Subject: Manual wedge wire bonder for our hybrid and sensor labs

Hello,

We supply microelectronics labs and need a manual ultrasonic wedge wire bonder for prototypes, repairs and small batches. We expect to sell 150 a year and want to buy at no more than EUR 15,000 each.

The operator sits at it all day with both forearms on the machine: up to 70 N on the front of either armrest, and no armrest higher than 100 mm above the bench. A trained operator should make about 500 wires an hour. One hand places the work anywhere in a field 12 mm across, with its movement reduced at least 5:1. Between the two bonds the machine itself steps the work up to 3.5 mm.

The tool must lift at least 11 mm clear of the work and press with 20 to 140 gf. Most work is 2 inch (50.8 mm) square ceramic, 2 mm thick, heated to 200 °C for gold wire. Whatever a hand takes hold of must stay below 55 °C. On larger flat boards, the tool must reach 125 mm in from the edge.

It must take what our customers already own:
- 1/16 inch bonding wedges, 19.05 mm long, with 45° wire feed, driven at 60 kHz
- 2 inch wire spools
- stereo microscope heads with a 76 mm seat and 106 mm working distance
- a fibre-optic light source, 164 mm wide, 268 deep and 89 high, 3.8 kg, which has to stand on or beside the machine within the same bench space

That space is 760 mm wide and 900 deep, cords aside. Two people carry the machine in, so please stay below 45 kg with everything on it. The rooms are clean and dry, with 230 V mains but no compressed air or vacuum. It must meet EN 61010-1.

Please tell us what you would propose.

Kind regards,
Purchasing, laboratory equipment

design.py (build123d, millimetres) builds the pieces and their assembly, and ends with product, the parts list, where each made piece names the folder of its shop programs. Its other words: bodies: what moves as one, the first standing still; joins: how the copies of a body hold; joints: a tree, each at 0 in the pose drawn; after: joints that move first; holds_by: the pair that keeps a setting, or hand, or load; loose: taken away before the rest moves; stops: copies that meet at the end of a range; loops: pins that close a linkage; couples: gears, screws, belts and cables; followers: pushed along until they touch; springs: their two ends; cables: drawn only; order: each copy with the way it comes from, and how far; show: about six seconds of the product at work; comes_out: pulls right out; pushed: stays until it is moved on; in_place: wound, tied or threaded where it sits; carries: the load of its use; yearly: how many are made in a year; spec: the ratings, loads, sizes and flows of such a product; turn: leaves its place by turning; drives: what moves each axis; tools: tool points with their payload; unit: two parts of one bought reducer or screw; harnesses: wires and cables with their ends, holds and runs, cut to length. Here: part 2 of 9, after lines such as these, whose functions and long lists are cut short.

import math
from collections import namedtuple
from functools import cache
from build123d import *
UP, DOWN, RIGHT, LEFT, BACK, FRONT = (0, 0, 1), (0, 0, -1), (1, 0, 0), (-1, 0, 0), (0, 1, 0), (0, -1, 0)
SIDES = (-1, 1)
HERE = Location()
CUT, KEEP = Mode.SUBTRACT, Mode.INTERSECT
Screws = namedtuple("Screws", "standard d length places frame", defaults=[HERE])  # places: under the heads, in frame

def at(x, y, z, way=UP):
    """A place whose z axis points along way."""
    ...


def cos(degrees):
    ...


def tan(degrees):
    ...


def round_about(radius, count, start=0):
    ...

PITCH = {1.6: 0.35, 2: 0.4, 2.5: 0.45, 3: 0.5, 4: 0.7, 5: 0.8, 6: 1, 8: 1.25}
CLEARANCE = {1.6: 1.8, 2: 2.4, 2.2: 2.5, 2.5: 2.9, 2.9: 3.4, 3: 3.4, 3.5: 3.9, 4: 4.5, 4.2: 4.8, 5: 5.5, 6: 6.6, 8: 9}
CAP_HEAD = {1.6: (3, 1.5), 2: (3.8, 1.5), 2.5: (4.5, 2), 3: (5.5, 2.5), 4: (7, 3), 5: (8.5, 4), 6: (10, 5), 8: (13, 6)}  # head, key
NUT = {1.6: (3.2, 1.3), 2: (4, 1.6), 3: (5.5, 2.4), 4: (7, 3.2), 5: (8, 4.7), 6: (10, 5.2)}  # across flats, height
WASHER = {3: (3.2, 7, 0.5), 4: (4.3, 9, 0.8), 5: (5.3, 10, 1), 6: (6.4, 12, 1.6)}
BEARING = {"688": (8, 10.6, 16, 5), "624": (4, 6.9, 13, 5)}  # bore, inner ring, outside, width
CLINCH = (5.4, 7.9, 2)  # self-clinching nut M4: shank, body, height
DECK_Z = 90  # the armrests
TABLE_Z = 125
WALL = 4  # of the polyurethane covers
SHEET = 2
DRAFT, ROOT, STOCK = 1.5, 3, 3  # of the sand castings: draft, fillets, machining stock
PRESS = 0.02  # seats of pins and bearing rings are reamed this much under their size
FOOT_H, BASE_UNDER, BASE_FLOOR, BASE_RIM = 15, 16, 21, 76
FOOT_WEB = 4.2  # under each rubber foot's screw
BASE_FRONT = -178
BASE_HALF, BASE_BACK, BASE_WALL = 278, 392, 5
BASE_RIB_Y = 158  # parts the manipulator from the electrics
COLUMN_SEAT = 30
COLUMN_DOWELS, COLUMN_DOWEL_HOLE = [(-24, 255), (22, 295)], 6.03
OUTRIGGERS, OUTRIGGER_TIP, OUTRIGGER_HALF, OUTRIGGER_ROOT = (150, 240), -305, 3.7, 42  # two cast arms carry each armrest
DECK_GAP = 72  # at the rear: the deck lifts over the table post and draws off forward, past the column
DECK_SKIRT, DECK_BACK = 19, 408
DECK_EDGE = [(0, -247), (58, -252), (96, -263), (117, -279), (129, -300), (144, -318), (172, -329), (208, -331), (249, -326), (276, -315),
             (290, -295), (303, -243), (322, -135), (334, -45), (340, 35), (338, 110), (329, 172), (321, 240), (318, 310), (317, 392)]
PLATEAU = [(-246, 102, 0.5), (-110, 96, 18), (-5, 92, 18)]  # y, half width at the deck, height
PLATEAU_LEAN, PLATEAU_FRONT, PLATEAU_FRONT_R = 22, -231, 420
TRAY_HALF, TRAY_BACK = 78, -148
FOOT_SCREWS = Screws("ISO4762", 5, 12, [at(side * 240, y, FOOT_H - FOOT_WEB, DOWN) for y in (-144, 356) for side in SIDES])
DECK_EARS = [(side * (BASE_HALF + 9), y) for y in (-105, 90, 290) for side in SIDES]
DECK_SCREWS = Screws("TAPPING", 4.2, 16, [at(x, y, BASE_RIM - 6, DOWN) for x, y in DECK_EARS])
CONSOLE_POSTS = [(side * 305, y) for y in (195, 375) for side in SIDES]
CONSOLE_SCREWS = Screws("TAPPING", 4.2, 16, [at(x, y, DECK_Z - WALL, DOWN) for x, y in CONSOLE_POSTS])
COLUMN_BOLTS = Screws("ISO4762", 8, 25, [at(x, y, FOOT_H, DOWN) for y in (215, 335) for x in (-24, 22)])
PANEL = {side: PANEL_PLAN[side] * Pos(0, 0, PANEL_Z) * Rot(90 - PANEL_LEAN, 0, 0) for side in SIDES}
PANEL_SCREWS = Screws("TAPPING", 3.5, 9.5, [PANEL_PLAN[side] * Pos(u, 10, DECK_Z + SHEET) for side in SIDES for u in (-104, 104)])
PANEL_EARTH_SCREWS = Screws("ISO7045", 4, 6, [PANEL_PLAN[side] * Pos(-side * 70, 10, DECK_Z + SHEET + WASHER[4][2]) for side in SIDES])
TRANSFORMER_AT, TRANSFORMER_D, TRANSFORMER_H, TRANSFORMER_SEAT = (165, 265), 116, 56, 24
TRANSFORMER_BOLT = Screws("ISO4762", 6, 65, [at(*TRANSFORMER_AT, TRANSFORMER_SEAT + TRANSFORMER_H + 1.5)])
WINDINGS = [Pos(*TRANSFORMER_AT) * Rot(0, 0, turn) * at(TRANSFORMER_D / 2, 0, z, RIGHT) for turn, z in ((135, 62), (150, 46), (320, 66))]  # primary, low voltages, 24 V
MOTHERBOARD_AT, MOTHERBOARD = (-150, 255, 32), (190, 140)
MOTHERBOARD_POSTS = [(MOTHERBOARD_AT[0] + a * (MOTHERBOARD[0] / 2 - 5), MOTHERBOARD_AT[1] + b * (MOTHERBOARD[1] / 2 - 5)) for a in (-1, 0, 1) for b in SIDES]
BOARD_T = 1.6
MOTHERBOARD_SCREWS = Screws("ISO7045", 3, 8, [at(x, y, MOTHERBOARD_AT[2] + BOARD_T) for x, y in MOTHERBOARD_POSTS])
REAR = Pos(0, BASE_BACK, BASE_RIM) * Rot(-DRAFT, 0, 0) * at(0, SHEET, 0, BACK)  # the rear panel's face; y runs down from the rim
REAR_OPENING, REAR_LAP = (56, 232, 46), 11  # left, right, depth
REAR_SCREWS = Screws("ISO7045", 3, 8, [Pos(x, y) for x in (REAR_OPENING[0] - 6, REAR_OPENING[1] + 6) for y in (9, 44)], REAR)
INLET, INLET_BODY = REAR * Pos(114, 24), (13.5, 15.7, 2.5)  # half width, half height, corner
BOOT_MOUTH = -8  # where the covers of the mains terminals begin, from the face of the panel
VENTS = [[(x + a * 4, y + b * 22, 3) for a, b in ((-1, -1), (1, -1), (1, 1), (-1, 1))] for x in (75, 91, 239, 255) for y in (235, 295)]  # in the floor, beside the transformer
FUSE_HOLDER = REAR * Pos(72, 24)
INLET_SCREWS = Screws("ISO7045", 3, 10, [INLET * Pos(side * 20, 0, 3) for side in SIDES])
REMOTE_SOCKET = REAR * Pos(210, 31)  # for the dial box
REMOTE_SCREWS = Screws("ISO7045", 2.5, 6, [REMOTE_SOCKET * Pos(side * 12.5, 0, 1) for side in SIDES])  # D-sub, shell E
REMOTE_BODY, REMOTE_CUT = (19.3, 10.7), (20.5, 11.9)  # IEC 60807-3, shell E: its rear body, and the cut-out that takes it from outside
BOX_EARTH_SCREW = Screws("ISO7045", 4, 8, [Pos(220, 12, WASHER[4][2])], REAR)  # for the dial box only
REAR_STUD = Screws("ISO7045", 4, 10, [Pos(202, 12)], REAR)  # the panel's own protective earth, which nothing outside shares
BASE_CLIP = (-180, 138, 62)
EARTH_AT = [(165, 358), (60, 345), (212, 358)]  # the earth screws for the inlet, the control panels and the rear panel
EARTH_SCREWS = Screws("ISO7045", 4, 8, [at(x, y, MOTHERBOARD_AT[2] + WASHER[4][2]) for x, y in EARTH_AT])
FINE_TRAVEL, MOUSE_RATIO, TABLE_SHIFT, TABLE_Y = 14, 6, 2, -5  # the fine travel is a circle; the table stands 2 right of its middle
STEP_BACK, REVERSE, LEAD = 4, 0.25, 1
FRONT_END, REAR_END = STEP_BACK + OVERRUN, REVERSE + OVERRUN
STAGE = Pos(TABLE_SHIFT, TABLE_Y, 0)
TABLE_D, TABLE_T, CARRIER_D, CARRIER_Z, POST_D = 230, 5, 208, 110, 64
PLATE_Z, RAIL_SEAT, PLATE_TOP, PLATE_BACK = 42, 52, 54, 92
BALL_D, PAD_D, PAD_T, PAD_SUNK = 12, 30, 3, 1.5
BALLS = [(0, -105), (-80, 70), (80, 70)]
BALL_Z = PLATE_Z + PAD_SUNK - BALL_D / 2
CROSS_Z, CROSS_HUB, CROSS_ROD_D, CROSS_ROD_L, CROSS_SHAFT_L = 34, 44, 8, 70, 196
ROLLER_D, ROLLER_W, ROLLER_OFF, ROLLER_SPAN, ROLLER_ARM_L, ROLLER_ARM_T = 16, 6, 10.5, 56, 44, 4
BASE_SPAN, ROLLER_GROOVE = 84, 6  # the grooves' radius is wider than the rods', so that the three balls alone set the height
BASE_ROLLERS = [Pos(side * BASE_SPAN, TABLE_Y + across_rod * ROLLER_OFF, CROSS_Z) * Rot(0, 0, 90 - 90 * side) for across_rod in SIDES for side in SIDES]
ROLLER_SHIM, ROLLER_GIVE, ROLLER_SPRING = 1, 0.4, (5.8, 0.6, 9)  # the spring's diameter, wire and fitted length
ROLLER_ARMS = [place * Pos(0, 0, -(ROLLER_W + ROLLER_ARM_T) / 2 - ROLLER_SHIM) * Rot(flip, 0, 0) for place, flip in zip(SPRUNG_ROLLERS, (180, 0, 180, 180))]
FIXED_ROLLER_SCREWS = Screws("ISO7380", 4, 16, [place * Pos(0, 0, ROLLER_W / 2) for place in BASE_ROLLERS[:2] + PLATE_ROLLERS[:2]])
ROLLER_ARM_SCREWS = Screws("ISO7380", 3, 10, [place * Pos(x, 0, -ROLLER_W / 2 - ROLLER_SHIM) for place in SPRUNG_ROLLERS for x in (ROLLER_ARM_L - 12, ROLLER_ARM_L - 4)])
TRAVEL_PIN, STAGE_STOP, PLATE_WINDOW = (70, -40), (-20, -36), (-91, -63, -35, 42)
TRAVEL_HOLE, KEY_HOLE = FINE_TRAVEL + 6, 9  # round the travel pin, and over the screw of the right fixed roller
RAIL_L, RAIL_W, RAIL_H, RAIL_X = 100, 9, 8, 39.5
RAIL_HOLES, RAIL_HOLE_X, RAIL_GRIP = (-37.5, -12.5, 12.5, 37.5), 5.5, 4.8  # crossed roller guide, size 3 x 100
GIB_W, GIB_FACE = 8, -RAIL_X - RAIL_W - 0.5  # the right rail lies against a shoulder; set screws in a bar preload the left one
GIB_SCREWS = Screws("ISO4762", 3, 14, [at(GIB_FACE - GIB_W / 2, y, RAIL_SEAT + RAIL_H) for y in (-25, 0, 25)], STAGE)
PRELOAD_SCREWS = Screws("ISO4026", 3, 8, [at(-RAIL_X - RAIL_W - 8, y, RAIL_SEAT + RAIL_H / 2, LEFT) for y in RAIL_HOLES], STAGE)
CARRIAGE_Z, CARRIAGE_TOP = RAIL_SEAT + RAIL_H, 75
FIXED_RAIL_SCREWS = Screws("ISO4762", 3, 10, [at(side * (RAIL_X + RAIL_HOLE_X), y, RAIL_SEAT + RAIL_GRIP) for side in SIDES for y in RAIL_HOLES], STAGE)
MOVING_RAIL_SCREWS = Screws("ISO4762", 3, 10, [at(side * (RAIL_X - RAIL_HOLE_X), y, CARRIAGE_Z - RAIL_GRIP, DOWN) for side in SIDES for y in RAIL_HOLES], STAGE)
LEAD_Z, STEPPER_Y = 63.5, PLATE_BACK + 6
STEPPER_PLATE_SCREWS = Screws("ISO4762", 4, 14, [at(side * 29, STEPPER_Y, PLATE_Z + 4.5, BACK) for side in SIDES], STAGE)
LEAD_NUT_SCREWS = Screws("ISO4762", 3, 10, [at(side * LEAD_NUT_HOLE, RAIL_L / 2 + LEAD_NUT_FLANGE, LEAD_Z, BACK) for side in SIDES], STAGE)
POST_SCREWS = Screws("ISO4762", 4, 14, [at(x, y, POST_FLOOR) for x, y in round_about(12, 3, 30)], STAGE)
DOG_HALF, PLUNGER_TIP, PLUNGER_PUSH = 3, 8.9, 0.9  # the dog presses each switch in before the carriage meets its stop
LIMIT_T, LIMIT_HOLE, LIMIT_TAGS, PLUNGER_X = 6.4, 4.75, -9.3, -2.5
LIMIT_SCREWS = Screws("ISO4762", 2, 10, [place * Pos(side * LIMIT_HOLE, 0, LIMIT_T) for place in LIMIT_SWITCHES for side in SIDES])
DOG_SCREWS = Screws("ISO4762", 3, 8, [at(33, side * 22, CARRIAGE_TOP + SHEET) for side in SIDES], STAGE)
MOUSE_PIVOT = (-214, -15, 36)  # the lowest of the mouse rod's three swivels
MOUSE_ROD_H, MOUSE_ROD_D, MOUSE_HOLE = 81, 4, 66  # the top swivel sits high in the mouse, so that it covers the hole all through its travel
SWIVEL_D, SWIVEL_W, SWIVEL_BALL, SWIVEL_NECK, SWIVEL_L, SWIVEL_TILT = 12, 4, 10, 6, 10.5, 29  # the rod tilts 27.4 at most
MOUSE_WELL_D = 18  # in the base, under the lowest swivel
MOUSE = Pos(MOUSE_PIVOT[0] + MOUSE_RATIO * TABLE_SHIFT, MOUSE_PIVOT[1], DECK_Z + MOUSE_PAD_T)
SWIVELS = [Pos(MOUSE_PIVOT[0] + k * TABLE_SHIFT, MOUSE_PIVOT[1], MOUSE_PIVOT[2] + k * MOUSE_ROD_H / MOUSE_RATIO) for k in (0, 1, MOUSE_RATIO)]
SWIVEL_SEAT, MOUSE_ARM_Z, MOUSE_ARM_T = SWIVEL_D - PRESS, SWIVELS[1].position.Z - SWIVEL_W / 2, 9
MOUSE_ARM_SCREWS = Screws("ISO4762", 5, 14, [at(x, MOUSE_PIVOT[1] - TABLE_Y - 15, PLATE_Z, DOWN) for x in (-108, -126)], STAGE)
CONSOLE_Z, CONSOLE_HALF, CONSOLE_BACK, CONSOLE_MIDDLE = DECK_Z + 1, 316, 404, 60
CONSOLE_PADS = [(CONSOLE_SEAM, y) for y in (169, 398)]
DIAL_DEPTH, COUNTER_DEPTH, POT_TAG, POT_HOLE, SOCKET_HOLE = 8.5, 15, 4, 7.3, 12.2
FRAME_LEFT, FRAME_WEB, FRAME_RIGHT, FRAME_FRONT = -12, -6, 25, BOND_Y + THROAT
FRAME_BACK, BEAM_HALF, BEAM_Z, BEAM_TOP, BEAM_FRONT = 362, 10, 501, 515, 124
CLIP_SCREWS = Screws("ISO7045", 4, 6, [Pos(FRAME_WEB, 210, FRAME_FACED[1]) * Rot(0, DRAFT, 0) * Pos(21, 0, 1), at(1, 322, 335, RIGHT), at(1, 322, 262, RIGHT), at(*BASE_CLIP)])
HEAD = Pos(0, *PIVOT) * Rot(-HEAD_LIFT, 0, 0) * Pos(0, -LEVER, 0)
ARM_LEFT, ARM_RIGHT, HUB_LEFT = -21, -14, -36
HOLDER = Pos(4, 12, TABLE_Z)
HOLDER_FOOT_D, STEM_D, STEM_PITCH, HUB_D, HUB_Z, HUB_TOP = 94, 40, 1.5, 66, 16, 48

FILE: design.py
FOOT_T, NECK_OF_STEM, RAISE = 8, 36, 3  # the lock screw bears on the stem's neck and ends the travel
COLLAR_D, GUARD_D, GUARD_TOP, BOWL_FLOOR, LEAD_SIDE = 98, 150, 100, 56, 112
HOT_PLATE_D, HOT_PLATE_Z, HOT_PLATE_TOP = 92, 90, 105
SHIELD_D, SHIELD_Z, SHIELD_TOP, SHIELD_T, SHIELD_R = 118, 80, 97, 1, 4  # inside diameter, underside, rim, sheet, inside corner
SHIELD_HOLES = [(0, 0, 5), (0, -16, 22), (36, 4, 16)]  # for the mandrel's pin, the cut-out and the leads
SHIELD_SLIT = 6  # from the leads' hole out through the rim, so that they slip in from the side
SUBSTRATE, SUBSTRATE_T = 50.8, 2
BOWL_SCREWS = Screws("ISO4762", 4, 16, [at(x, y, BOWL_FLOOR) for x, y in round_about(26.5, 3, LEAD_SIDE + 60)], HOLDER)
HOT_PLATE_SCREWS = Screws("ISO4762", 4, 50, [at(x, y, HOT_PLATE_TOP - 5) for x, y in round_about(37, 3, LEAD_SIDE + 60)], HOLDER)
HEIGHT_LOCK = Screws("ISO4026", 5, 12, [Rot(0, 0, LEAD_SIDE + 180) * at(NECK_OF_STEM / 2 + 12, 0, HUB_Z + 7, RIGHT)], HOLDER)
HEATER_D, HEATER_L, PROBE_D, PROBE_L, PROBE_Y = 6.46, 70, 2.96, 31, 10
HEATER, THERMOCOUPLE = [Rot(0, 0, LEAD_SIDE) * at(HOT_PLATE_D / 2, y, HOT_PLATE_Z + 5, RIGHT) for y in (0, PROBE_Y)]
PROBE_SCREWS = Screws("ISO4026", 3, 6, [Rot(0, 0, LEAD_SIDE) * Pos(37, y, HOT_PLATE_Z + 11 + d / 2) for y, d in ((0, HEATER_D), (PROBE_Y, PROBE_D))], HOLDER)
HOLDER_GLAND = Rot(0, 0, LEAD_SIDE) * at(COLLAR_D / 2, 0, BOWL_FLOOR + 6, RIGHT)
CUT_OUT = Screws("ROD", 4, 6, [Rot(0, 0, LEAD_SIDE) * at(0, -16, HOT_PLATE_Z, DOWN)], HOLDER)  # the thermal cut-out's stud

# ---- Work clamp: x points from the workholder's axis to the notch in its guard ring; places are (x, z)
CLAMP_SIDE, NOTCH_W, NOTCH_Z = LEAD_SIDE + 120, 12, 83
WORK = HOLDER * Rot(0, 0, CLAMP_SIDE)
WORK_JAW_T, WORK_JAW_HALF, WORK_JAW_TRAVEL = 1.5, 22, 2
JOGGLE, JOGGLE_X, JOGGLE_ANGLE = 4.5, 49, 20  # the sliding jaw's tail dips, and so passes under the front cover
THUMB_PIVOT, THUMB_T, THUMB_ARM, NOSE_W, FORK_TOE = (73, 93), 6, 84, 3, (79, 72)
THUMB_PIN = at(THUMB_PIVOT[0], -NOTCH_W / 2, THUMB_PIVOT[1], BACK)
THUMB_PIN_L = 10  # it ends inside the fork, clear of the notch's walls
THUMB_SPRING, THUMB_SEAT = (4, 0.5, 12), at(FORK_TOE[0] - 2.6, 0, 77, RIGHT)
FORK_FLOOR = NOTCH_Z + 4
FORK_SCREW = Screws("ISO4762", 2.5, 8, [at(71.5, 0, FORK_FLOOR - 8, DOWN)], WORK)
WORK_JAW_SCREWS = Screws("ISO7045", 3, 6, [at(-32, side * 9, HOT_PLATE_TOP + WORK_JAW_T + WASHER[3][2]) for side in SIDES], WORK)
JAW_GUIDES = Screws("ROD", 3, 4.5, [at(x, 0, HOT_PLATE_TOP) for x in (32, 40)], WORK)  # the threads of two shoulder screws

# ---- Cable tie mounts: the piece that each sticks to, its place with x along the bundle, and the bundle's diameter
TIE_MOUNT, TIE_H, LOOM_AT, CLIP_BORES = 13, 3.4, -16.5, (4.8, 6.4)
REAR_WALL = Pos(0, BASE_BACK - BASE_WALL, BASE_RIM + STOCK) * Rot(-DRAFT, 0, 0) * at(0, 0, 0, FRONT)
QUARTER = Rot(0, 0, 90)
TIES = {**{f"mains{k}": ("Base", REAR_WALL * Pos(x, -14), 6.4) for k, x in enumerate((30, -90, -205), 1)},
        "mains4": ("Deck", Pos(-282, 290, DECK_Z) * QUARTER, 6.4),
        "earth": ("Base", Pos(54, 250, BASE_FLOOR) * QUARTER, 2.4),
        "floor": ("Base", Pos(83, 265, BASE_FLOOR) * QUARTER, 3.6),
        **{f"low{k}": ("Base", REAR_WALL * Pos(x, -33), 5.8) for k, x in enumerate((25, -110), 1)},
        **{f"remote{k}": ("Base", Pos(x, y, BASE_FLOOR), 3.8) for k, (x, y) in enumerate(((165, 336), (55, 371), (-60, 371)), 1)},
        "mouse": ("Base", Pos(-200, 95, BASE_FLOOR) * QUARTER, 2),
        "buttons": ("Mouse sole", MOUSE * Pos(16, -28, 3) * QUARTER, 2),
        **{f"table{k}": ("Manipulator plate", STAGE * Pos(x, 76, z), d) for k, (x, z, d) in enumerate(((18, RAIL_SEAT - 1, 2.4), (-18, RAIL_SEAT - 1, 2.4), (-75, PLATE_TOP, 4.8)), 1)},
        "table4": ("Manipulator plate", STAGE * Pos(90, 15, PLATE_TOP) * QUARTER, 2),
        **{f"left{k}": ("Left panel", PANEL[-1] * at(u, LOOM_AT, -SHEET, DOWN), d) for k, (u, d) in enumerate(((-16, 3.4), (19, 4), (54, 4.5), (90, 5.4)), 1)},
        **{f"right{k}": ("Right panel", PANEL[1] * at(u, LOOM_AT, -SHEET, DOWN), d) for k, (u, d) in enumerate(((38, 2.6), (5, 3), (-28, 3.6)), 1)},
        **{f"heater{k}": ("Deck", Pos(x, y, DECK_Z), 5) for k, x, y in ((1, 150, 195), (2, 215, 190))},
        "deck": ("Deck", Pos(-80, 389, DECK_Z), 4.3),
        **{name: ("Column frame", Pos(FRAME_WEB, FRAME_BACK, z) * Rot(0, 0, -DRAFT) * at(7.5, 0, 0, BACK), d) for name, z, d in (("behind1", 115, 4.3), ("behind2", 150, 6.2))},
        **{f"trunk{k}": ("Column frame", at(*place, LEFT) * QUARTER, d)
           for k, place, d in ((1, (FRAME_LEFT - STOCK, 270, 165), 5), (2, (FRAME_WEB, 318, 105), 6.2), (3, (-BEAM_HALF, FRAME_BACK - 8, 440), 2.8))},
        "leg": ("Column frame", at(0, 320, 190, RIGHT) * QUARTER, 6.2),
        **{f"window{k}": ("Column frame", at(0, 313, z, RIGHT) * Rot(0, 0, 45), d) for k, z, d in ((1, 445, 4.8), (2, 470, 2.8))},
        "lamp": ("Column frame", at(FRAME_RIGHT, 146, 398, RIGHT), 4.4),
        "block": ("Head lever", HEAD * Pos(ARM_RIGHT, 115, 40) * QUARTER, 2.2),
        "contact": ("Column frame", at(FRAME_RIGHT, 176, 228, RIGHT), 1.4),
        "head": ("Column frame", at(FRAME_LEFT, 215, 296, LEFT), 2.2),
        "pocket": ("Column frame", Pos(FRAME_RIGHT + STOCK, 230, 208) * Rot(0, DRAFT, 0) * Pos(-10, 0) * QUARTER, 1.4)}

# ---- The boards' connectors, with their nets from pin 1 on
LEFT_DIALS, COUNTED, RIGHT_DIALS = "LOOP TAIL TIME1 TIME2 POWER1 POWER2", "SEARCH1 SEARCH2 FORCE1 FORCE2", "STEP_BACK KINK TEAR REVERSE Y_SPEED"
BOX_SETTINGS, Y_PHASES = "BOX_LOOP BOX_TAIL BOX_SEARCH1 BOX_SEARCH2", "Y_A1 Y_A2 Y_B1 Y_B2"
TRUNK, Y_CONTROL = ("Micro-Fit 2x6", "+26V SEL0 SEL1 SEL2 SEL3 DIALS GND INPUTS LED1 LED2 LED3 GND"), ("JST PH 4", "GND Y_STEP Y_DIR Y_ENABLE")
PLUGS = {
    "Motherboard": {"J1": ("JST VH 7", "AC19A GND AC19B AC12 AC12_RETURN AC6 AC6_RETURN"),
                    "J2": ("Micro-Fit 2x10", f"{LEFT_DIALS} {COUNTED} +5V GND CLAMP_KEY TEST_KEY LED1 LED2 LED3 - AC12_FUSED LAMP"),
                    "J3": ("JST XH 9", f"+5V GND {RIGHT_DIALS} SETUP_KEY MANUAL_KEY"),
                    "J4": ("JST XH 7", f"+5V GND {BOX_SETTINGS} REMOTE"),
                    "J5": ("Micro-Fit 2x4", f"{Y_PHASES} LIMIT_FRONT GND LIMIT_REAR GND"),
                    "J6": ("JST PH 4", "GND CYCLE STITCH MANUAL_Z"),
                    "J7": TRUNK,
                    "J8": ("Micro-Fit 2x5", f"+26V {Y_PHASES} GND LAMP AC12_RETURN SPOT AC6_RETURN")},
    "Logic board": {"J1": TRUNK, "J2": Y_CONTROL,
                    "J3": ("JST XH 4", "Z_M1 Z_M2 TACHO1 TACHO2"),
                    "J4": ("JST PH 10", "+12V CLAMP TAIL1 TAIL2 SONIC SONIC_RETURN TOUCH GND +5V TAIL_AT"),
                    "J5": ("JST PH 2", "COIL1 COIL2"),
                    "J6": ("JST PH 5", "LVDT_DRIVE GND LVDT_OUT MID GND")},
    "Driver board": {"J1": ("Micro-Fit 2x3", "+26V Y_A1 Y_A2 GND Y_B1 Y_B2"), "J2": Y_CONTROL}}


# ======== Features

def outline(points):
    """A face through corners (u, v) or (u, v, radius)."""
    with BuildSketch() as sketch:
        turn = sum(a[0] * b[1] - b[0] * a[1] for a, b in zip(points, [*points[1:], points[0]]))
        Polygon(*[p[:2] for p in (points if turn > 0 else points[::-1])], align=None)
        for u, v, radius in (p for p in points if len(p) == 3 and p[2] > 0):
            fillet(sketch.vertices().sort_by_distance((u, v, 0))[0], radius)
    return sketch.face()


def rect(u0, u1, v0, v1, radius=0):
    return [(u0, v0, radius), (u1, v0, radius), (u1, v1, radius), (u0, v1, radius)]


def both_sides(half):
    """The corners of a right half, followed by their mirror images."""
    return [*half, *[(-p[0], *p[1:]) for p in half[::-1] if p[0]]]


def bent(line, thickness=SHEET, inside=1):
    """The section of a sheet that follows this middle line, with an inside radius of so many thicknesses."""
    ways = [(Vector(b) - Vector(a)).normalized() for a, b in zip(line, line[1:])]
    faces = []
    for side in SIDES:
        faces.append([])
        for point, a, b in zip(line, [ways[0], *ways], [*ways, ways[-1]]):
            corner = Vector(point) + Vector(-a.Y - b.Y, a.X + b.X) * (side * thickness / 2 / (1 + a.dot(b)))
            turn = a.cross(b).Z * side
            faces[-1].append((corner.X, corner.Y, 0 if abs(turn) < 1e-9 else (inside + (turn < 0)) * thickness))
    return faces[0] + faces[1][::-1]


def across(axis, value):
    """The sketch plane square to an axis: X takes (y, z), Y takes (x, z), Z takes (x, y)."""
    return {"X": Plane.YZ.offset(value), "Y": Plane.XZ.offset(-value), "Z": Plane.XY.offset(value)}[axis]


def slab(axis, start, end, points, mode=Mode.ADD):
    """Extrudes an outline along an axis."""
    extrude(across(axis, start) * outline(points), amount=end - start, dir={"X": RIGHT, "Y": BACK, "Z": UP}[axis], mode=mode)


def block(x0, x1, y0, y1, z0, z1, mode=Mode.ADD):
    with Locations(((x0 + x1) / 2, (y0 + y1) / 2, (z0 + z1) / 2)):
        Box(abs(x1 - x0), abs(y1 - y0), abs(z1 - z0), mode=mode)


def blend(axis, sections, mode=Mode.ADD, ruled=True):
    """Lofts through (place along the axis, outline)."""
    loft([across(axis, value) * outline(points) for value, points in sections], ruled=ruled, mode=mode)


def oval(half, front, back, fullness):
    """A smooth face between an ellipse (fullness 2) and a rectangle."""
    reach = [(x, y, (abs(x) ** fullness + abs(y) ** fullness) ** (-1 / fullness)) for x, y in round_about(1, 24, 90)]
    with BuildSketch() as sketch:
        with BuildLine():
            Spline(*[(half * x * r, (back + front + (back - front) * y * r) / 2) for x, y, r in reach], periodic=True)
        make_face()
    return sketch.face()


def drawn_in(points, by):
    """An outline with each side moved inward."""
    corners = [Vector(p[:2]) for p in points]
    ways = [(b - a).normalized() for a, b in zip([corners[-1], *corners], [*corners, corners[0]])]
    hand = math.copysign(1, sum(a.cross(b).Z for a, b in zip(corners, [*corners[1:], corners[0]])))
    moved = [corner + Vector(-a.Y - b.Y, a.X + b.X) * (hand * by / (1 + a.dot(b))) for corner, a, b in zip(corners, ways, ways[1:])]
    return [(corner.X, corner.Y, p[2] - hand * math.copysign(1, a.cross(b).Z) * by if p[2:] and p[2] else 0) for corner, p, a, b in zip(moved, points, ways, ways[1:])]


def drafted(axis, parting, ends, points, edge=0):
    """A cast body or pocket: the outline lies at the parting, and tapers to each end, whose edge is rounded."""
    with BuildPart() as body:
        blend(axis, [(value, drawn_in(points, abs(value - parting) * tan(DRAFT))) for value in sorted({parting, *ends})])
        if edge:
            fillet([side for side in body.edges() if any(all(abs(getattr(side @ k, axis) - end) < 1e-4 for k in (0, 1)) for end in ends)], edge)
    return body.part


def boss(places, d, start, end, mode=Mode.ADD):
    """Cylinders between two heights on the z axis of each place."""
    with Locations(*[place * Pos(0, 0, (start + end) / 2) for place in (places if isinstance(places, list) else [places])]):
        Cylinder(d / 2, abs(end - start), mode=mode)


def bore(places, d, start, end):
    boss(places, d, start, end, CUT)


def flank(half, foot, top):
    """One side of a cast rib or boss, from the fillet at its root up to its edge."""
    root = half + (top - foot) * tan(DRAFT)
    return [(root + ROOT + 0.5, foot - 1), (root + ROOT + 0.5, foot), (root, foot, ROOT), (half, top)]


def cast_boss(points, d, top):
    for x, y, *_ in points:
        turned([(0, BASE_FLOOR - 1), *flank(d / 2, BASE_FLOOR, top), (0, top)], place=Pos(x, y))


def spots(places):
    return [tuple(place.position) for place in places]


def turned(profile, mode=Mode.ADD, place=HERE):
    """Revolves an outline of (radius, z) about the z axis of a place."""
    revolve(place * (Plane.XZ * outline(profile)), Axis.Z.located(place), mode=mode)


def hexagon(flats, start, end, mode=Mode.ADD):
    slab("Z", start, end, round_about(flats / 2 / cos(30), 6), mode)


def flutes(radius, count, d, start, end):
    bore([Pos(x, y) for x, y in round_about(radius, count)], d, start, end)


def ticks(radius, z, count, length, sweep=360, start=0):
    with Locations((0, 0, z)), PolarLocations(radius, count, start, sweep):
        Box(length, 0.4, 0.4, mode=CUT)


def seats(screws, piece):
    """The screws' places as a piece sees them; piece is its own place, if that isn't the screws' frame."""
    return [place if piece is None else piece.inverse() * screws.frame * place for place in screws.places]


def tapped(screws, piece=None, through=0):
    """Threads for these screws, 1.5 pitches past the tip, with the tap drill beyond; or to the depth given as through."""
    places = seats(screws, piece)
    if screws.standard == "TAPPING":
        return bore(places, round(0.78 * screws.d, 1), 0, -(through or screws.length + 1))
    pitch = PITCH[screws.d]
    bore(places, screws.d, screws.d if screws.standard == "ISO4026" else 0, -(through or screws.length + 1.5 * pitch))
    if not through:
        bore(places, screws.d - pitch, 0, -screws.length - 3.5 * pitch)


def cleared(screws, piece=None, sunk=0, depth=0):
    """Clearance holes for these screws, with their countersinks, or with counterbores as deep as sunk."""
    places = seats(screws, piece)
    bore(places, CLEARANCE[screws.d], 0, -(depth or screws.length))
    if screws.standard == "ISO10642":
        with Locations(*[place * Pos(0, 0, -0.31 * screws.d) for place in places]):
            Cone(screws.d / 2, 1.12 * screws.d, 0.62 * screws.d, mode=CUT)
    if sunk:
        bore(places, 2 * screws.d + (0.7 if screws.standard == "TAPPING" else 0.5 if screws.d < 4 else 0 if screws.d < 6 else -1), 0, sunk)


# ======== Standard parts

@cache
def make_screw(standard, d, length):
    with BuildPart() as screw:
        turned([(0, 0), (d / 2, 0), (d / 2, 0.12 * d - length), (0.38 * d, -length), (0, -length)])
        if standard == "ISO4762":
            head, key = CAP_HEAD[d]
            turned([(0, 0), (head / 2, 0), (head / 2, 0.9 * d), (head / 2 - 0.1 * d, d), (0, d)])
            hexagon(key, 0.45 * d, d, CUT)
        elif standard == "ISO7380":
            turned([(0, 0), (0.95 * d, 0), (0.95 * d, 0.1 * d), (0.75 * d, 0.4 * d, 0.6 * d), (0.39 * d, 0.55 * d), (0, 0.55 * d)])
            hexagon(0.62 * d, 0.22 * d, 0.55 * d, CUT)
        elif standard == "ISO10642":
            turned([(0, 0), (1.12 * d, 0), (d / 2, -0.62 * d), (0, -0.62 * d)])
            hexagon(0.62 * d, -0.44 * d, 0, CUT)
        elif standard == "ISO4017":
            hexagon(NUT[d][0], 0, 0.68 * d)
        elif standard == "ISO4026":
            hexagon(0.45 * d, -0.58 * d, 0, CUT)
        elif standard in ("ISO7045", "TAPPING"):
            head = 1.9 * d if standard == "TAPPING" else 5.6 if d == 3 else 2 * d
            turned([(0, 0), (head / 2, 0), (head / 2, 0.78 * d, 0.42 * d), (0, 0.78 * d)])
            with Locations((0, 0, 0.78 * d)):
                Box(d, 0.2 * d, 0.9 * d, mode=CUT)
                Box(0.2 * d, d, 0.9 * d, mode=CUT)
    return screw.part


def fitted(screws):
    return [screws.frame * place * make_screw(*screws[:3]) for place in screws.places]


@cache
def make_nut(d):
    flats, height = NUT[d]
    with BuildPart() as nut:
        hexagon(flats, 0, height)
        turned([(d / 2, 0), (flats / 2 - 0.05, 0), (0.6 * flats, 0.07 * flats), (0.6 * flats, height - 0.07 * flats), (flats / 2 - 0.05, height), (d / 2, height)], KEEP)
    return nut.part


@cache
def make_clinch_nut():
    shank, body, height = CLINCH
    with BuildPart() as nut:
        turned([(2, -0.9), (shank / 2, -0.9), (shank / 2, 0), (body / 2, 0), (body / 2, height), (2, height)])
    return nut.part


def behind(screws, grip):
    """The places of these screws' nuts."""
    return [screws.frame * place * at(0, 0, -grip, DOWN) for place in screws.places]


@cache
def make_ring(inside, outside, height):
    with BuildPart() as ring:
        turned(rect(inside / 2, outside / 2, 0, height))
    return ring.part


def make_spring(d, wire, length):
    return make_ring(d - 2 * wire, d, length)


def make_washer(d):
    return make_ring(*WASHER[d])


def ball_row(number, play, mode):
    _, race, _, width = BEARING[number]
    with Locations((0, 0, width / 2)):
        Torus(race / 2 + 0.6, 1 + play, mode=mode)


@cache
def make_inner_ring(number):
    inside, race, _, width = BEARING[number]
    with BuildPart() as ring:
        turned(rect(inside / 2, race / 2, 0, width))
        ball_row(number, 0.01, CUT)
    return ring.part


@cache
def make_outer_ring(number):
    """Drawn with its balls."""
    _, race, outside, width = BEARING[number]
    with BuildPart() as ring:
        turned(rect(race / 2 + 0.2, outside / 2, 0, width))
        ball_row(number, 0, Mode.ADD)
    return ring.part


@cache
def make_dowel(d, length):
    with BuildPart() as dowel:
        boss(HERE, d, 0, length)
        chamfer(dowel.edges().filter_by(GeomType.CIRCLE), 0.1 * d)
    return dowel.part


# ======== Base

BASE_PADS = [(x, TABLE_Y + y) for x, y in BALLS]
BASE_PIN = (TRAVEL_PIN[0], TABLE_Y + TRAVEL_PIN[1])
PAD_SEAT, ROLLER_SEAT = BALL_Z - BALL_D / 2 + PAD_SUNK, CROSS_Z - ROLLER_W / 2 - ROLLER_SHIM - ROLLER_ARM_T
BASE_BOSSES = [(spots(COLUMN_BOLTS.places), 24, COLUMN_SEAT), (COLUMN_DOWELS, 14, COLUMN_SEAT), (BASE_PADS, PAD_D + 8, PAD_SEAT),  # places, diameter, machined height
               ([BASE_PIN, *EARTH_AT, *MOTHERBOARD_POSTS], 12, MOTHERBOARD_AT[2]), ([BASE_CLIP], 10, BASE_CLIP[2] - 1), ([MOUSE_PIVOT], 28, MOUSE_PIVOT[2] + SWIVEL_W / 2),
               (spots(BASE_ROLLERS[:2]), 12, ROLLER_SEAT), (spots(place * Pos(ROLLER_ARM_L - 8, 0) for place in BASE_ROLLERS[2:]), 18, ROLLER_SEAT)]
BASE_PLAN = drawn_in(rect(-BASE_HALF, BASE_HALF, BASE_FRONT, BASE_BACK, 30), -STOCK * tan(DRAFT))
BASE_GATE = (0, BASE_RIB_Y - 20, FOOT_H)
UNDER_PADS = [BASE_GATE, *spots(FOOT_SCREWS.places + COLUMN_BOLTS.places)]
FLOOR_HOLES = [([MOUSE_PIVOT], MOUSE_WELL_D), ([BASE_PIN, TRANSFORMER_AT, *COLUMN_DOWELS], 6),  # places, diameter
               (spots(FIXED_ROLLER_SCREWS.places[:2]), FIXED_ROLLER_SCREWS.d), (spots(ROLLER_ARM_SCREWS.places[:4]), ROLLER_ARM_SCREWS.d)]
FLOOR_CHAMFER = 0.5  # where these holes come out underneath


def outrigger():
    """An arm ahead of the front wall, and the gusset behind that takes its load into the floor."""
    parting, wall, heel = BASE_RIM + STOCK, BASE_FRONT + 3, BASE_FRONT + 70
    with BuildPart() as arm:
        add(drafted("Z", parting, [BASE_UNDER], both_sides([(OUTRIGGER_HALF, OUTRIGGER_TIP, 3), (OUTRIGGER_HALF, wall - 7, 6), (OUTRIGGER_HALF + 7, wall)])))
        add(drafted("Z", BASE_FLOOR - 1, [parting], both_sides([(OUTRIGGER_HALF + 7, wall - 1), (OUTRIGGER_HALF - 1, wall + 7, 6), (OUTRIGGER_HALF - 1, heel)])))
        slab("X", -20, 20, [(OUTRIGGER_TIP, parting), (OUTRIGGER_TIP, BASE_RIM - 7, 3), (wall, BASE_RIM - OUTRIGGER_ROOT), (wall, BASE_FLOOR - 1), (heel, BASE_FLOOR - 1),
                            (wall, BASE_RIM - 4), (wall, parting)], KEEP)
    return arm.part


def base_casting():
    """Parted at the rim."""
    arm, parting, left, right, depth = outrigger(), BASE_RIM + STOCK, *REAR_OPENING
    with BuildPart() as casting:
        add(drafted("Z", parting, [BASE_UNDER], BASE_PLAN, ROOT))
        for x, y in DECK_EARS:
            add(drafted("Z", parting, [BASE_RIM - 6], rect(x - 14.5, x + 14.5, y - 11, y + 11, 5), ROOT + 1))
        walls = [face for face in casting.faces() if abs(face.center().X) > BASE_HALF - 5 and face.area > 1e4]
        fillet([edge for wall in walls for edge in wall.edges() if edge.length < 20], ROOT)
        for end, rib in ((BASE_FRONT + BASE_WALL, BASE_RIB_Y - 2.5), (BASE_BACK - BASE_WALL, BASE_RIB_Y + 2.5)):
            add(drafted("Z", parting, [BASE_FLOOR], both_sides([(BASE_HALF - BASE_WALL, end, 25), (BASE_HALF - BASE_WALL, rib, 7)]), ROOT + 1), mode=CUT)
        with Locations(*[(side * x, 0) for x in OUTRIGGERS for side in SIDES]):
            add(arm)
        for x in (-OUTRIGGERS[0], OUTRIGGERS[0]):
            slab("Y", BASE_FRONT + 3, BASE_RIB_Y, [(x + u, *rest) for u, *rest in both_sides(flank(2.5, BASE_FLOOR, COLUMN_SEAT - 1))])
        for x, _, _ in spots(COLUMN_BOLTS.places[:2]):  # two ribs carry the column's bosses
            slab("Y", BASE_RIB_Y, BASE_BACK - 3, [(x + u, *rest) for u, *rest in both_sides(flank(3, BASE_FLOOR, COLUMN_SEAT - 1))])
        for points, d, top in BASE_BOSSES:
            cast_boss(points, d, top + STOCK)
        cast_boss(spots(FOOT_SCREWS.places), 14, 30)
        cast_boss([TRANSFORMER_AT], 16, TRANSFORMER_SEAT + 5)
        turned([(38 + u, *rest) for u, *rest in both_sides(flank(3, BASE_FLOOR, TRANSFORMER_SEAT))], place=Pos(*TRANSFORMER_AT))
        for x, y, _ in UNDER_PADS:
            turned([(0, FOOT_H - STOCK), (14, FOOT_H - STOCK), (16, BASE_UNDER, ROOT), (18, BASE_UNDER), (18, BASE_UNDER + 1), (0, BASE_UNDER + 1)], place=Pos(x, y))
        for y, x0, x1, low in ((BASE_RIB_Y, -202, -178, BASE_RIM - 14), (BASE_BACK - 3, left, right, BASE_RIM - depth)):  # cable way and rear opening
            slab("Y", y - 6, y + 6, [(x0, parting), (x0 + 2, low, 4), (x1 - 2, low, 4), (x1, parting)], CUT)
    return casting.part


def make_base():
    """Sand-cast tray that carries the manipulator, the column and the mains parts."""
    with BuildPart() as base:
        add(base_casting())
        block(-2 * BASE_HALF, 2 * BASE_HALF, 2 * BASE_FRONT, 2 * BASE_BACK, FOOT_H, BASE_RIM, KEEP)
        for points, d, top in BASE_BOSSES:
            bore([Pos(*point[:2]) for point in points], d + 2, top, top + STOCK)
        bore([Pos(x, y, PAD_SEAT) for x, y in BASE_PADS], PAD_D, 0, -PAD_T - PAD_SUNK)
        for vent in VENTS:
            slab("Z", FOOT_H, BASE_FLOOR, vent, CUT)
        bore(Pos(*BASE_PIN), 6 - PRESS, FOOT_H, BASE_RIM)
        bore(SWIVELS[0], SWIVEL_SEAT, -SWIVEL_W / 2, 5)
        bore(SWIVELS[0], MOUSE_WELL_D, -MOUSE_PIVOT[2], -SWIVEL_W / 2)  # the foot of the mouse rod swings here, and its circlip goes on from below
        bore([Pos(x, y, COLUMN_SEAT) for x, y in COLUMN_DOWELS], 6 - PRESS, 0, -COLUMN_SEAT)
        tapped(REAR_SCREWS, HERE, through=9)
        tapped(FOOT_SCREWS)
        tapped(MOTHERBOARD_SCREWS)
        tapped(EARTH_SCREWS)
        tapped(CLIP_SCREWS._replace(places=CLIP_SCREWS.places[-1:]))
        tapped(TRANSFORMER_BOLT, through=70)
        tapped(FIXED_ROLLER_SCREWS._replace(places=FIXED_ROLLER_SCREWS.places[:2]), through=25)
        tapped(ROLLER_ARM_SCREWS._replace(places=ROLLER_ARM_SCREWS.places[:4]), through=16)
        cleared(DECK_SCREWS)
        cleared(COLUMN_BOLTS)
        for points, d in FLOOR_HOLES:
            with Locations(*[at(x, y, BASE_UNDER, DOWN) for x, y, *_ in points]):
                CounterSinkHole(d / 2 - FLOOR_CHAMFER, d / 2 + FLOOR_CHAMFER, 4 * FLOOR_CHAMFER, 90)
    return base.part


def d_shape(width, height):
    """The outline of a D-sub shell, whose sides slope by 10 degrees."""
    corner = 2
    half = width / 2 + corner * (1 / tan(40) - 1)
    return both_sides([(half - height * tan(10), -height / 2, corner), (half, height / 2, corner)])


def make_rear_panel():
    left, right, depth = REAR_OPENING
    with BuildPart() as panel:
        slab("Z", -SHEET, 0, rect(left - REAR_LAP, right + REAR_LAP, 1, depth + 5, 3))
        with Locations(REAR.inverse() * INLET):
            Box(28.5, 33, 3 * SHEET, mode=CUT)  # IEC 60320 C14 inlet with fuse drawer
        extrude(REAR.inverse() * REMOTE_SOCKET * outline(d_shape(*REMOTE_CUT)), -SHEET, mode=CUT)
        bore(REAR.inverse() * FUSE_HOLDER, SOCKET_HOLE, 0, -SHEET)
        with BuildSketch(), Locations((167, 24)), GridLocations(8, 0, 6, 1):
            SlotOverall(32, 3, 90)
        extrude(amount=-SHEET, mode=CUT)
        tapped(REMOTE_SCREWS, REAR, through=10)
        cleared(INLET_SCREWS, REAR)
        tapped(REAR_STUD, through=6)
        bore(BOX_EARTH_SCREW.places, CLINCH[0], 0, -2 * SHEET)
        cleared(REAR_SCREWS)
    return panel.part


@cache
def make_toothed_washer(d):
    inside, outside, height = WASHER[d]
    with BuildPart() as washer:
        turned(rect(inside / 2, outside / 2 - 0.5, 0, height))
        flutes(outside / 2 - 0.5, 8, 0.35 * d, 0, height)
    return washer.part


@cache
def make_foot():
    with BuildPart() as foot:
        turned([(5.5, 0), (12.5, 0, 1.5), (15, FOOT_H), (2.65, FOOT_H), (2.65, FOOT_H - FOOT_WEB), (5.5, FOOT_H - FOOT_WEB)])
    return foot.part

def deck_body(inset):
    """The deck as a solid; with an inset, the room under it."""
    top, edge = DECK_Z - inset, [Vector(p) for p in both_sides(DECK_EDGE[::-1])]
    ways = [(b - a).normalized() for a, b in zip([edge[0], *edge], [*edge[1:], edge[-1]])]
    edge = [p + Vector(way.Y, -way.X) * inset for p, way in zip(edge, ways)]

    def section(half, height):
        foot = half - inset + (14 + inset) * tan(PLATEAU_LEAN)
        return [(foot, top - 14), (foot - (14 + height) * tan(PLATEAU_LEAN), top + height, 5.5 - inset)]

    with BuildPart() as plateau:
        blend("Y", [(y, both_sides(section(half, height))) for y, half, height in PLATEAU])
        revolve(across("Y", PLATEAU[-1][0]) * outline([(0, top - 14), *section(*PLATEAU[-1][1:]), (0, top + PLATEAU[-1][2])]), Axis((0, PLATEAU[-1][0], 0), UP), 180)
        if inset:
            block(-120, 120, -260, TRAY_BACK + 10, 0, 150, CUT)
        else:
            turned([(0, -20), (PLATEAU_FRONT_R - 4, -20), (PLATEAU_FRONT_R - 4, -1), (PLATEAU_FRONT_R + 16, 9), (0, 9)], CUT, Pos(0, PLATEAU_FRONT - PLATEAU_FRONT_R, DECK_Z))
            blend("Z", [(DECK_Z + 2 + rise, rect(-TRAY_HALF - flare, TRAY_HALF + flare, -300, TRAY_BACK + flare, 30 + flare))
                        for rise, flare in ((0, -3), (1, -0.5), (3, 1), (20, 7))], CUT)
    with BuildPart() as deck:
        with BuildSketch(Plane.XY.offset(DECK_Z - DECK_SKIRT - inset)):
            with BuildLine():
                Spline(*edge, tangents=[(0, -1), (0, 1)])
                back, radius = DECK_BACK - inset, DECK_BACK - inset - edge[0].Y
                RadiusArc(edge[-1], (edge[-1].X + radius, back), radius)
                Line((edge[-1].X + radius, back), (edge[0].X - radius, back))
                RadiusArc((edge[0].X - radius, back), edge[0], radius)
            make_face()
        extrude(amount=DECK_SKIRT, dir=UP)
        if not inset:
            fillet(deck.edges().group_by(Axis.Z)[-1], 3)
        add(plateau.part)
    return deck.part


def make_deck():
    """The cover with the two armrests, the plateau under the table and the tray."""
    with BuildPart() as deck:
        add(deck_body(0))
        add(deck_body(WALL), mode=CUT)
        for side in SIDES:  # ribs that lie on the base's rim and outriggers
            for x, front, back in ((BASE_HALF - 2.5, OUTRIGGER_TIP, BASE_BACK), *((x, OUTRIGGER_TIP - 5, -60) for x in OUTRIGGERS)):
                block(side * (x - 2), side * (x + 2), front, back, BASE_RIM, DECK_Z - 1)
            block(side * 108, side * BASE_HALF, BASE_FRONT + 0.5, BASE_FRONT + 4.5, BASE_RIM, DECK_Z - 1)
        block(-BASE_HALF, BASE_HALF, BASE_BACK - 4.5, BASE_BACK - 0.5, BASE_RIM, DECK_Z - 1)
        block(-110, 110, BASE_FRONT + 0.5, BASE_FRONT + 4.5, BASE_RIM, DECK_Z - 1)
        boss([Pos(x, y) for x, y in DECK_EARS], 12, BASE_RIM, DECK_Z - 1)
        boss(PANEL_SCREWS.places, 10, -SHEET - 1, -13)
        boss([Pos(x, y) for x, y in CONSOLE_POSTS + CONSOLE_PADS], 12, DECK_Z - 1, CONSOLE_Z)
        slab("Z", BASE_RIM, DECK_Z + 1, both_sides([(70, 182, 6), (70, 205, 6), (262, 205, 12), (262, 380, 12)]), CUT)
        bore(Pos(0, TABLE_Y - STEP_BACK / 2), POST_D + 28, DECK_Z, TABLE_Z)
        block(-DECK_GAP / 2, DECK_GAP / 2, FRAME_BACK, DECK_BACK, 0, DECK_Z, CUT)
        bore([Pos(x, y, DECK_Z) for x, y in MOTHERBOARD_POSTS[:4:2]], 12, 0, -WALL)  # for the screwdriver
        bore(Pos(*MOUSE_PIVOT[:2], DECK_Z), MOUSE_HOLE, 0, -WALL)
        tapped(DECK_SCREWS)
        tapped(PANEL_SCREWS)
        bore(PANEL_EARTH_SCREWS.places, CLINCH[1] + 2, 0, -8)
        cleared(CONSOLE_SCREWS)
    return deck.part


def make_transformer():
    primary = Pos(*TRANSFORMER_AT, TRANSFORMER_SEAT).inverse() * WINDINGS[0]
    with BuildPart() as transformer:
        turned(rect(18, TRANSFORMER_D / 2, 0, TRANSFORMER_H, 10))
        turned(rect(3.3, 30, 6, TRANSFORMER_H))  # potted centre
        turned(rect(3.3, 45, TRANSFORMER_H - 0.5, TRANSFORMER_H + 1.5))
        turned([(0, -3), (8, -3), (8, 6), (5, 14), (3.8, 14), (3.8, 0), (0, 0)], place=primary)  # the mains leads come out through a sleeve
    return transformer.part


def bare_board(length, width, holes):
    with BuildPart() as board:
        slab("Z", 0, BOARD_T, rect(-length / 2, length / 2, -width / 2, width / 2))
        bore([Pos(x, y) for x, y in holes], 3.2, 0, BOARD_T)
    return board.part


def make_motherboard():
    return bare_board(*MOTHERBOARD, [(x - MOTHERBOARD_AT[0], y - MOTHERBOARD_AT[1]) for x, y in MOTHERBOARD_POSTS])


def make_mains_inlet():
    half, tall, corner = INLET_BODY
    with BuildPart() as inlet:
        slab("Z", 0, 3, both_sides([(15.5, -18, 2), (25, -4, 3), (25, 4, 3), (15.5, 18, 2)]))
        slab("Z", -22, 0, rect(-half, half, -tall, tall, corner))
        slab("Z", -14, 3, both_sides([(7, -13), (12, -8), (12, 3)]), CUT)
        block(-11, 11, 6, 14, 2, 3, CUT)
        for x, y in ((-7, -3), (0, -7), (7, -3)):
            block(x - 1, x + 1, y - 2, y + 2, -14, 0)
            block(x - 0.4, x + 0.4, y - 2.4, y + 2.4, -30, -22)
        boot_grooves(half)
        cleared(INLET_SCREWS, INLET)
    return inlet.part


def boot_grooves(half):
    for side in SIDES:
        block(side * (half - 0.6), side * half, -5.5, 5.5, BOOT_MOUTH - 0.8, BOOT_MOUTH - 3, CUT)


def make_boot(half, tall, corner, end, slot):
    """Snapped over the back of a mains part, it covers tabs and receptacles; the wires leave by a slot that no finger passes."""
    with BuildPart() as boot:
        slab("Z", end - 1.2, BOOT_MOUTH, rect(-half - 1.3, half + 1.3, -tall - 1.3, tall + 1.3, corner + 1.3))
        slab("Z", end, BOOT_MOUTH, rect(-half - 0.1, half + 0.1, -tall - 0.1, tall + 0.1, corner), CUT)
        slab("Z", end - 1.2, end, rect(*slot, 3), CUT)
        for side in SIDES:
            slab("Y", -5, 5, [(side * (half + 0.2), BOOT_MOUTH - 0.8), (side * (half + 0.2), BOOT_MOUTH - 3), (side * (half - 0.5), BOOT_MOUTH - 3)])
    return boot.part


def make_fuse_holder():
    with BuildPart() as holder:
        turned([(0, 8), (6, 8, 1), (6, 2), (7.5, 2), (7.5, 0), (6, 0), (6, -10), (5, -10), (5, -28), (0, -28)])
        block(-5, 5, -0.6, 0.6, 6.5, 8, CUT)
    return holder.part


def make_remote_socket():
    with BuildPart() as socket:
        slab("Z", 0, 1, rect(-15.4, 15.4, -6.25, 6.25, 1))
        slab("Z", -4.5, 0, d_shape(*REMOTE_BODY))
        slab("Z", -10, 7, d_shape(16.3, 7.9))
        cleared(REMOTE_SCREWS, REMOTE_SOCKET)
    return socket.part


# ======== Manipulator

@cache
def make_race_pad():
    """Hardened, lapped disc on which a ball of the manipulator rolls."""
    with BuildPart() as pad:
        boss(HERE, PAD_D - 0.08, 0, PAD_T)
        chamfer(pad.edges().filter_by(GeomType.CIRCLE), 0.3)
    return pad.part


@cache
def make_ball():
    with BuildPart() as ball:
        Sphere(BALL_D / 2)
    return ball.part


def make_cross_hub():
    with BuildPart() as hub:
        slab("Z", -6, 6, rect(-CROSS_HUB / 2, CROSS_HUB / 2, -CROSS_HUB / 2, CROSS_HUB / 2, 12))
        bore([at(0, 0, 0, RIGHT), at(0, 0, 0, BACK)], CROSS_ROD_D - PRESS, -CROSS_HUB, CROSS_HUB)
        bore(HERE, 14, -6, 6)
    return hub.part


@cache
def make_roller():
    with BuildPart() as roller:
        turned(rect(2, ROLLER_D / 2, 0.3 - ROLLER_W / 2, ROLLER_W / 2 - 0.3))
        turned(rect(2, 3.5, -ROLLER_W / 2, ROLLER_W / 2))
        bore(HERE, 4.05, -5, 5)
        Torus(ROLLER_OFF - CROSS_ROD_D / 2 + ROLLER_GROOVE, ROLLER_GROOVE + 0.02, mode=CUT)
    return roller.part


@cache
def make_roller_spacer():
    with BuildPart() as spacer:
        turned([(2.1, 0), (5, 0), (5, 3), (3.5, ROLLER_ARM_T + ROLLER_SHIM), (2.1, ROLLER_ARM_T + ROLLER_SHIM)])
    return spacer.part


@cache
def make_roller_arm():
    """The head hangs on a thin neck; a coil spring, squeezed in between two short pegs, presses it with its roller toward the rod. A finger stops it before the neck yields."""
    root, bar, peg, stop = ROLLER_ARM_L - 17, 5 + ROLLER_SPRING[2], 1.5, 5 + ROLLER_GIVE
    with BuildPart() as arm:
        slab("Z", -ROLLER_ARM_T / 2, ROLLER_ARM_T / 2,
             [(-7, -5, 4), (5, -5, 2), (5, -0.5, 2), (root, -0.5, 2), (root, -4.5, 1), (ROLLER_ARM_L + 1, -4.5, 2), (ROLLER_ARM_L + 1, 4.5, 4), (root, bar + 6, 6),
              (-7, bar + 6, 2), (-7, stop), (-3.5, stop), (-3.5, bar), (-1, bar), (-1, bar - peg), (1, bar - peg), (1, bar), (root - 4, bar, 3), (root, 10, 3), (root, 0.5, 2),
              (5, 0.5, 2), (5, 5, 1), (1, 5), (1, 5 + peg), (-1, 5 + peg), (-1, 5), (-7, 5)])
        bore(HERE, 4, -ROLLER_ARM_T, ROLLER_ARM_T)
        bore([Pos(ROLLER_ARM_L - 12, 0), Pos(ROLLER_ARM_L - 4, 0)], CLEARANCE[3], -ROLLER_ARM_T, ROLLER_ARM_T)
    return arm.part


def make_manipulator_plate():
    with BuildPart() as plate:
        slab("Z", PLATE_Z, PLATE_TOP, [(-22, -125, 12), (22, -125, 12), (102, -55, 20), (102, PLATE_BACK, 15), (-102, PLATE_BACK, 15),
                                       (-102, -12, 8), (-136, -12, 6), (-136, -38, 6), (-102, -45, 20)])
        slab("Z", RAIL_SEAT, PLATE_TOP, rect(GIB_FACE - GIB_W, RAIL_X + RAIL_W, -70, PLATE_BACK + 10, 8.5), CUT)
        slab("Z", RAIL_SEAT - 1, RAIL_SEAT, rect(-RAIL_X, RAIL_X, -66, PLATE_BACK + 10, 8.5), CUT)
        slab("Z", MOUSE_ARM_Z, PLATE_TOP, rect(-150, -99, -65, 5, 8.5), CUT)
        slab("Z", PLATE_Z, PLATE_TOP, rect(*PLATE_WINDOW, 8), CUT)
        for place in ROLLER_ARMS[2:]:  # room for the head and spring of each arm
            extrude(STAGE.inverse() * place * outline(rect(-9, ROLLER_ARM_L - 18, -8, 23, 4.5)), ROLLER_ARM_T / 2 + 1.5, UP, mode=CUT)
        bore(Pos(*STAGE_STOP), 4 - PRESS, PLATE_Z, PLATE_TOP)
        bore(Pos(*TRAVEL_PIN), TRAVEL_HOLE, PLATE_Z, PLATE_TOP)
        bore(STAGE.inverse() * BASE_ROLLERS[1], KEY_HOLE, 0, PLATE_TOP)
        bore([Pos(x, y, PLATE_Z) for x, y in BALLS], PAD_D, 0, PAD_T + PAD_SUNK)
        tapped(FIXED_ROLLER_SCREWS._replace(places=FIXED_ROLLER_SCREWS.places[2:]), STAGE, through=22)
        tapped(ROLLER_ARM_SCREWS._replace(places=ROLLER_ARM_SCREWS.places[4:]), STAGE, through=16)
        tapped(FIXED_RAIL_SCREWS, through=16)
        tapped(GIB_SCREWS, through=20)
        tapped(LIMIT_SCREWS, STAGE)
        tapped(STEPPER_PLATE_SCREWS)
        cleared(MOUSE_ARM_SCREWS)
    return plate.part


@cache
def make_rail(fixed):
    """One rail of a crossed roller guide, with the race along y at x = 0; the fixed one is drawn with the rollers."""
    half = RAIL_H / 2
    with BuildPart() as rail:
        slab("Y", -RAIL_L / 2, RAIL_L / 2, [(0.7, -half), (RAIL_W, -half), (RAIL_W, half), (0.7, half), (0.7, 1.42), (2.12, 0), (0.7, -1.42)])
        if fixed:
            slab("Y", 10 - RAIL_L / 2, RAIL_L / 2 - 10, [(2.5, 0), (0, 2.09), (-2.09, 0), (0, -2.09)])
        bore([Pos(RAIL_HOLE_X, y) for y in RAIL_HOLES], 3.3, -half, half)
        bore([Pos(RAIL_HOLE_X, y) for y in RAIL_HOLES], 6, RAIL_GRIP - half, half)
    return rail.part


def make_preload_bar():
    with BuildPart() as bar:
        block(GIB_FACE - GIB_W, GIB_FACE, 5 - RAIL_L / 2, RAIL_L / 2 - 5, RAIL_SEAT, RAIL_SEAT + RAIL_H)
        cleared(GIB_SCREWS)
        tapped(PRELOAD_SCREWS, through=GIB_W)
    return bar.part


def make_carriage():
    with BuildPart() as carriage:
        slab("Y", -RAIL_L / 2, RAIL_L / 2, both_sides([(RAIL_X - RAIL_W, RAIL_SEAT + 1), (RAIL_X - RAIL_W, CARRIAGE_Z), (RAIL_X, CARRIAGE_Z), (RAIL_X, CARRIAGE_TOP)]))
        bore(at(0, RAIL_L / 2, LEAD_Z, FRONT), 10.5, 0, 30)
        tapped(MOVING_RAIL_SCREWS)
        tapped(LEAD_NUT_SCREWS)
        tapped(POST_SCREWS)
        tapped(DOG_SCREWS)
        x, y = STAGE_STOP  # the stop pin runs in this slot
        slab("Z", RAIL_SEAT, RAIL_SEAT + 6, rect(x - 3, x + 3, y - 2 - REAR_END, y + 2 + FRONT_END, 2.5), CUT)
    return carriage.part


def make_limit_dog():
    with BuildPart() as dog:
        slab("Z", CARRIAGE_TOP, CARRIAGE_TOP + SHEET, [(28, -27, 2), (39, -27, 2), (48, -DOG_HALF), (48, DOG_HALF), (39, 27, 2), (28, 27, 2)])
        bore(HERE, POST_D + 2, CARRIAGE_TOP, CARRIAGE_TOP + SHEET)
        slab("Y", -DOG_HALF, DOG_HALF, bent([(47, CARRIAGE_TOP + 1), (63.5, CARRIAGE_TOP + 1), (63.5, PLATE_TOP + 1)]))
        cleared(DOG_SCREWS)
    return dog.part


@cache
def make_limit_switch():
    with BuildPart() as switch:
        block(-9.9, 9.9, -2.9, 7.3, 0, LIMIT_T)
        bore(at(PLUNGER_X, 0, LIMIT_T / 2, BACK), 2.1, 3, 8)
        for x in (-8, 0.8, 8):
            block(x - 0.25, x + 0.25, LIMIT_TAGS, -2.9, 1.6, 4.8)
        bore([Pos(side * LIMIT_HOLE, 0) for side in SIDES], 2.35, 0, LIMIT_T)
    return switch.part


@cache
def make_limit_plunger():
    with BuildPart() as plunger:
        boss(at(PLUNGER_X, 0, LIMIT_T / 2, BACK), 2, 4, PLUNGER_TIP)
    return plunger.part
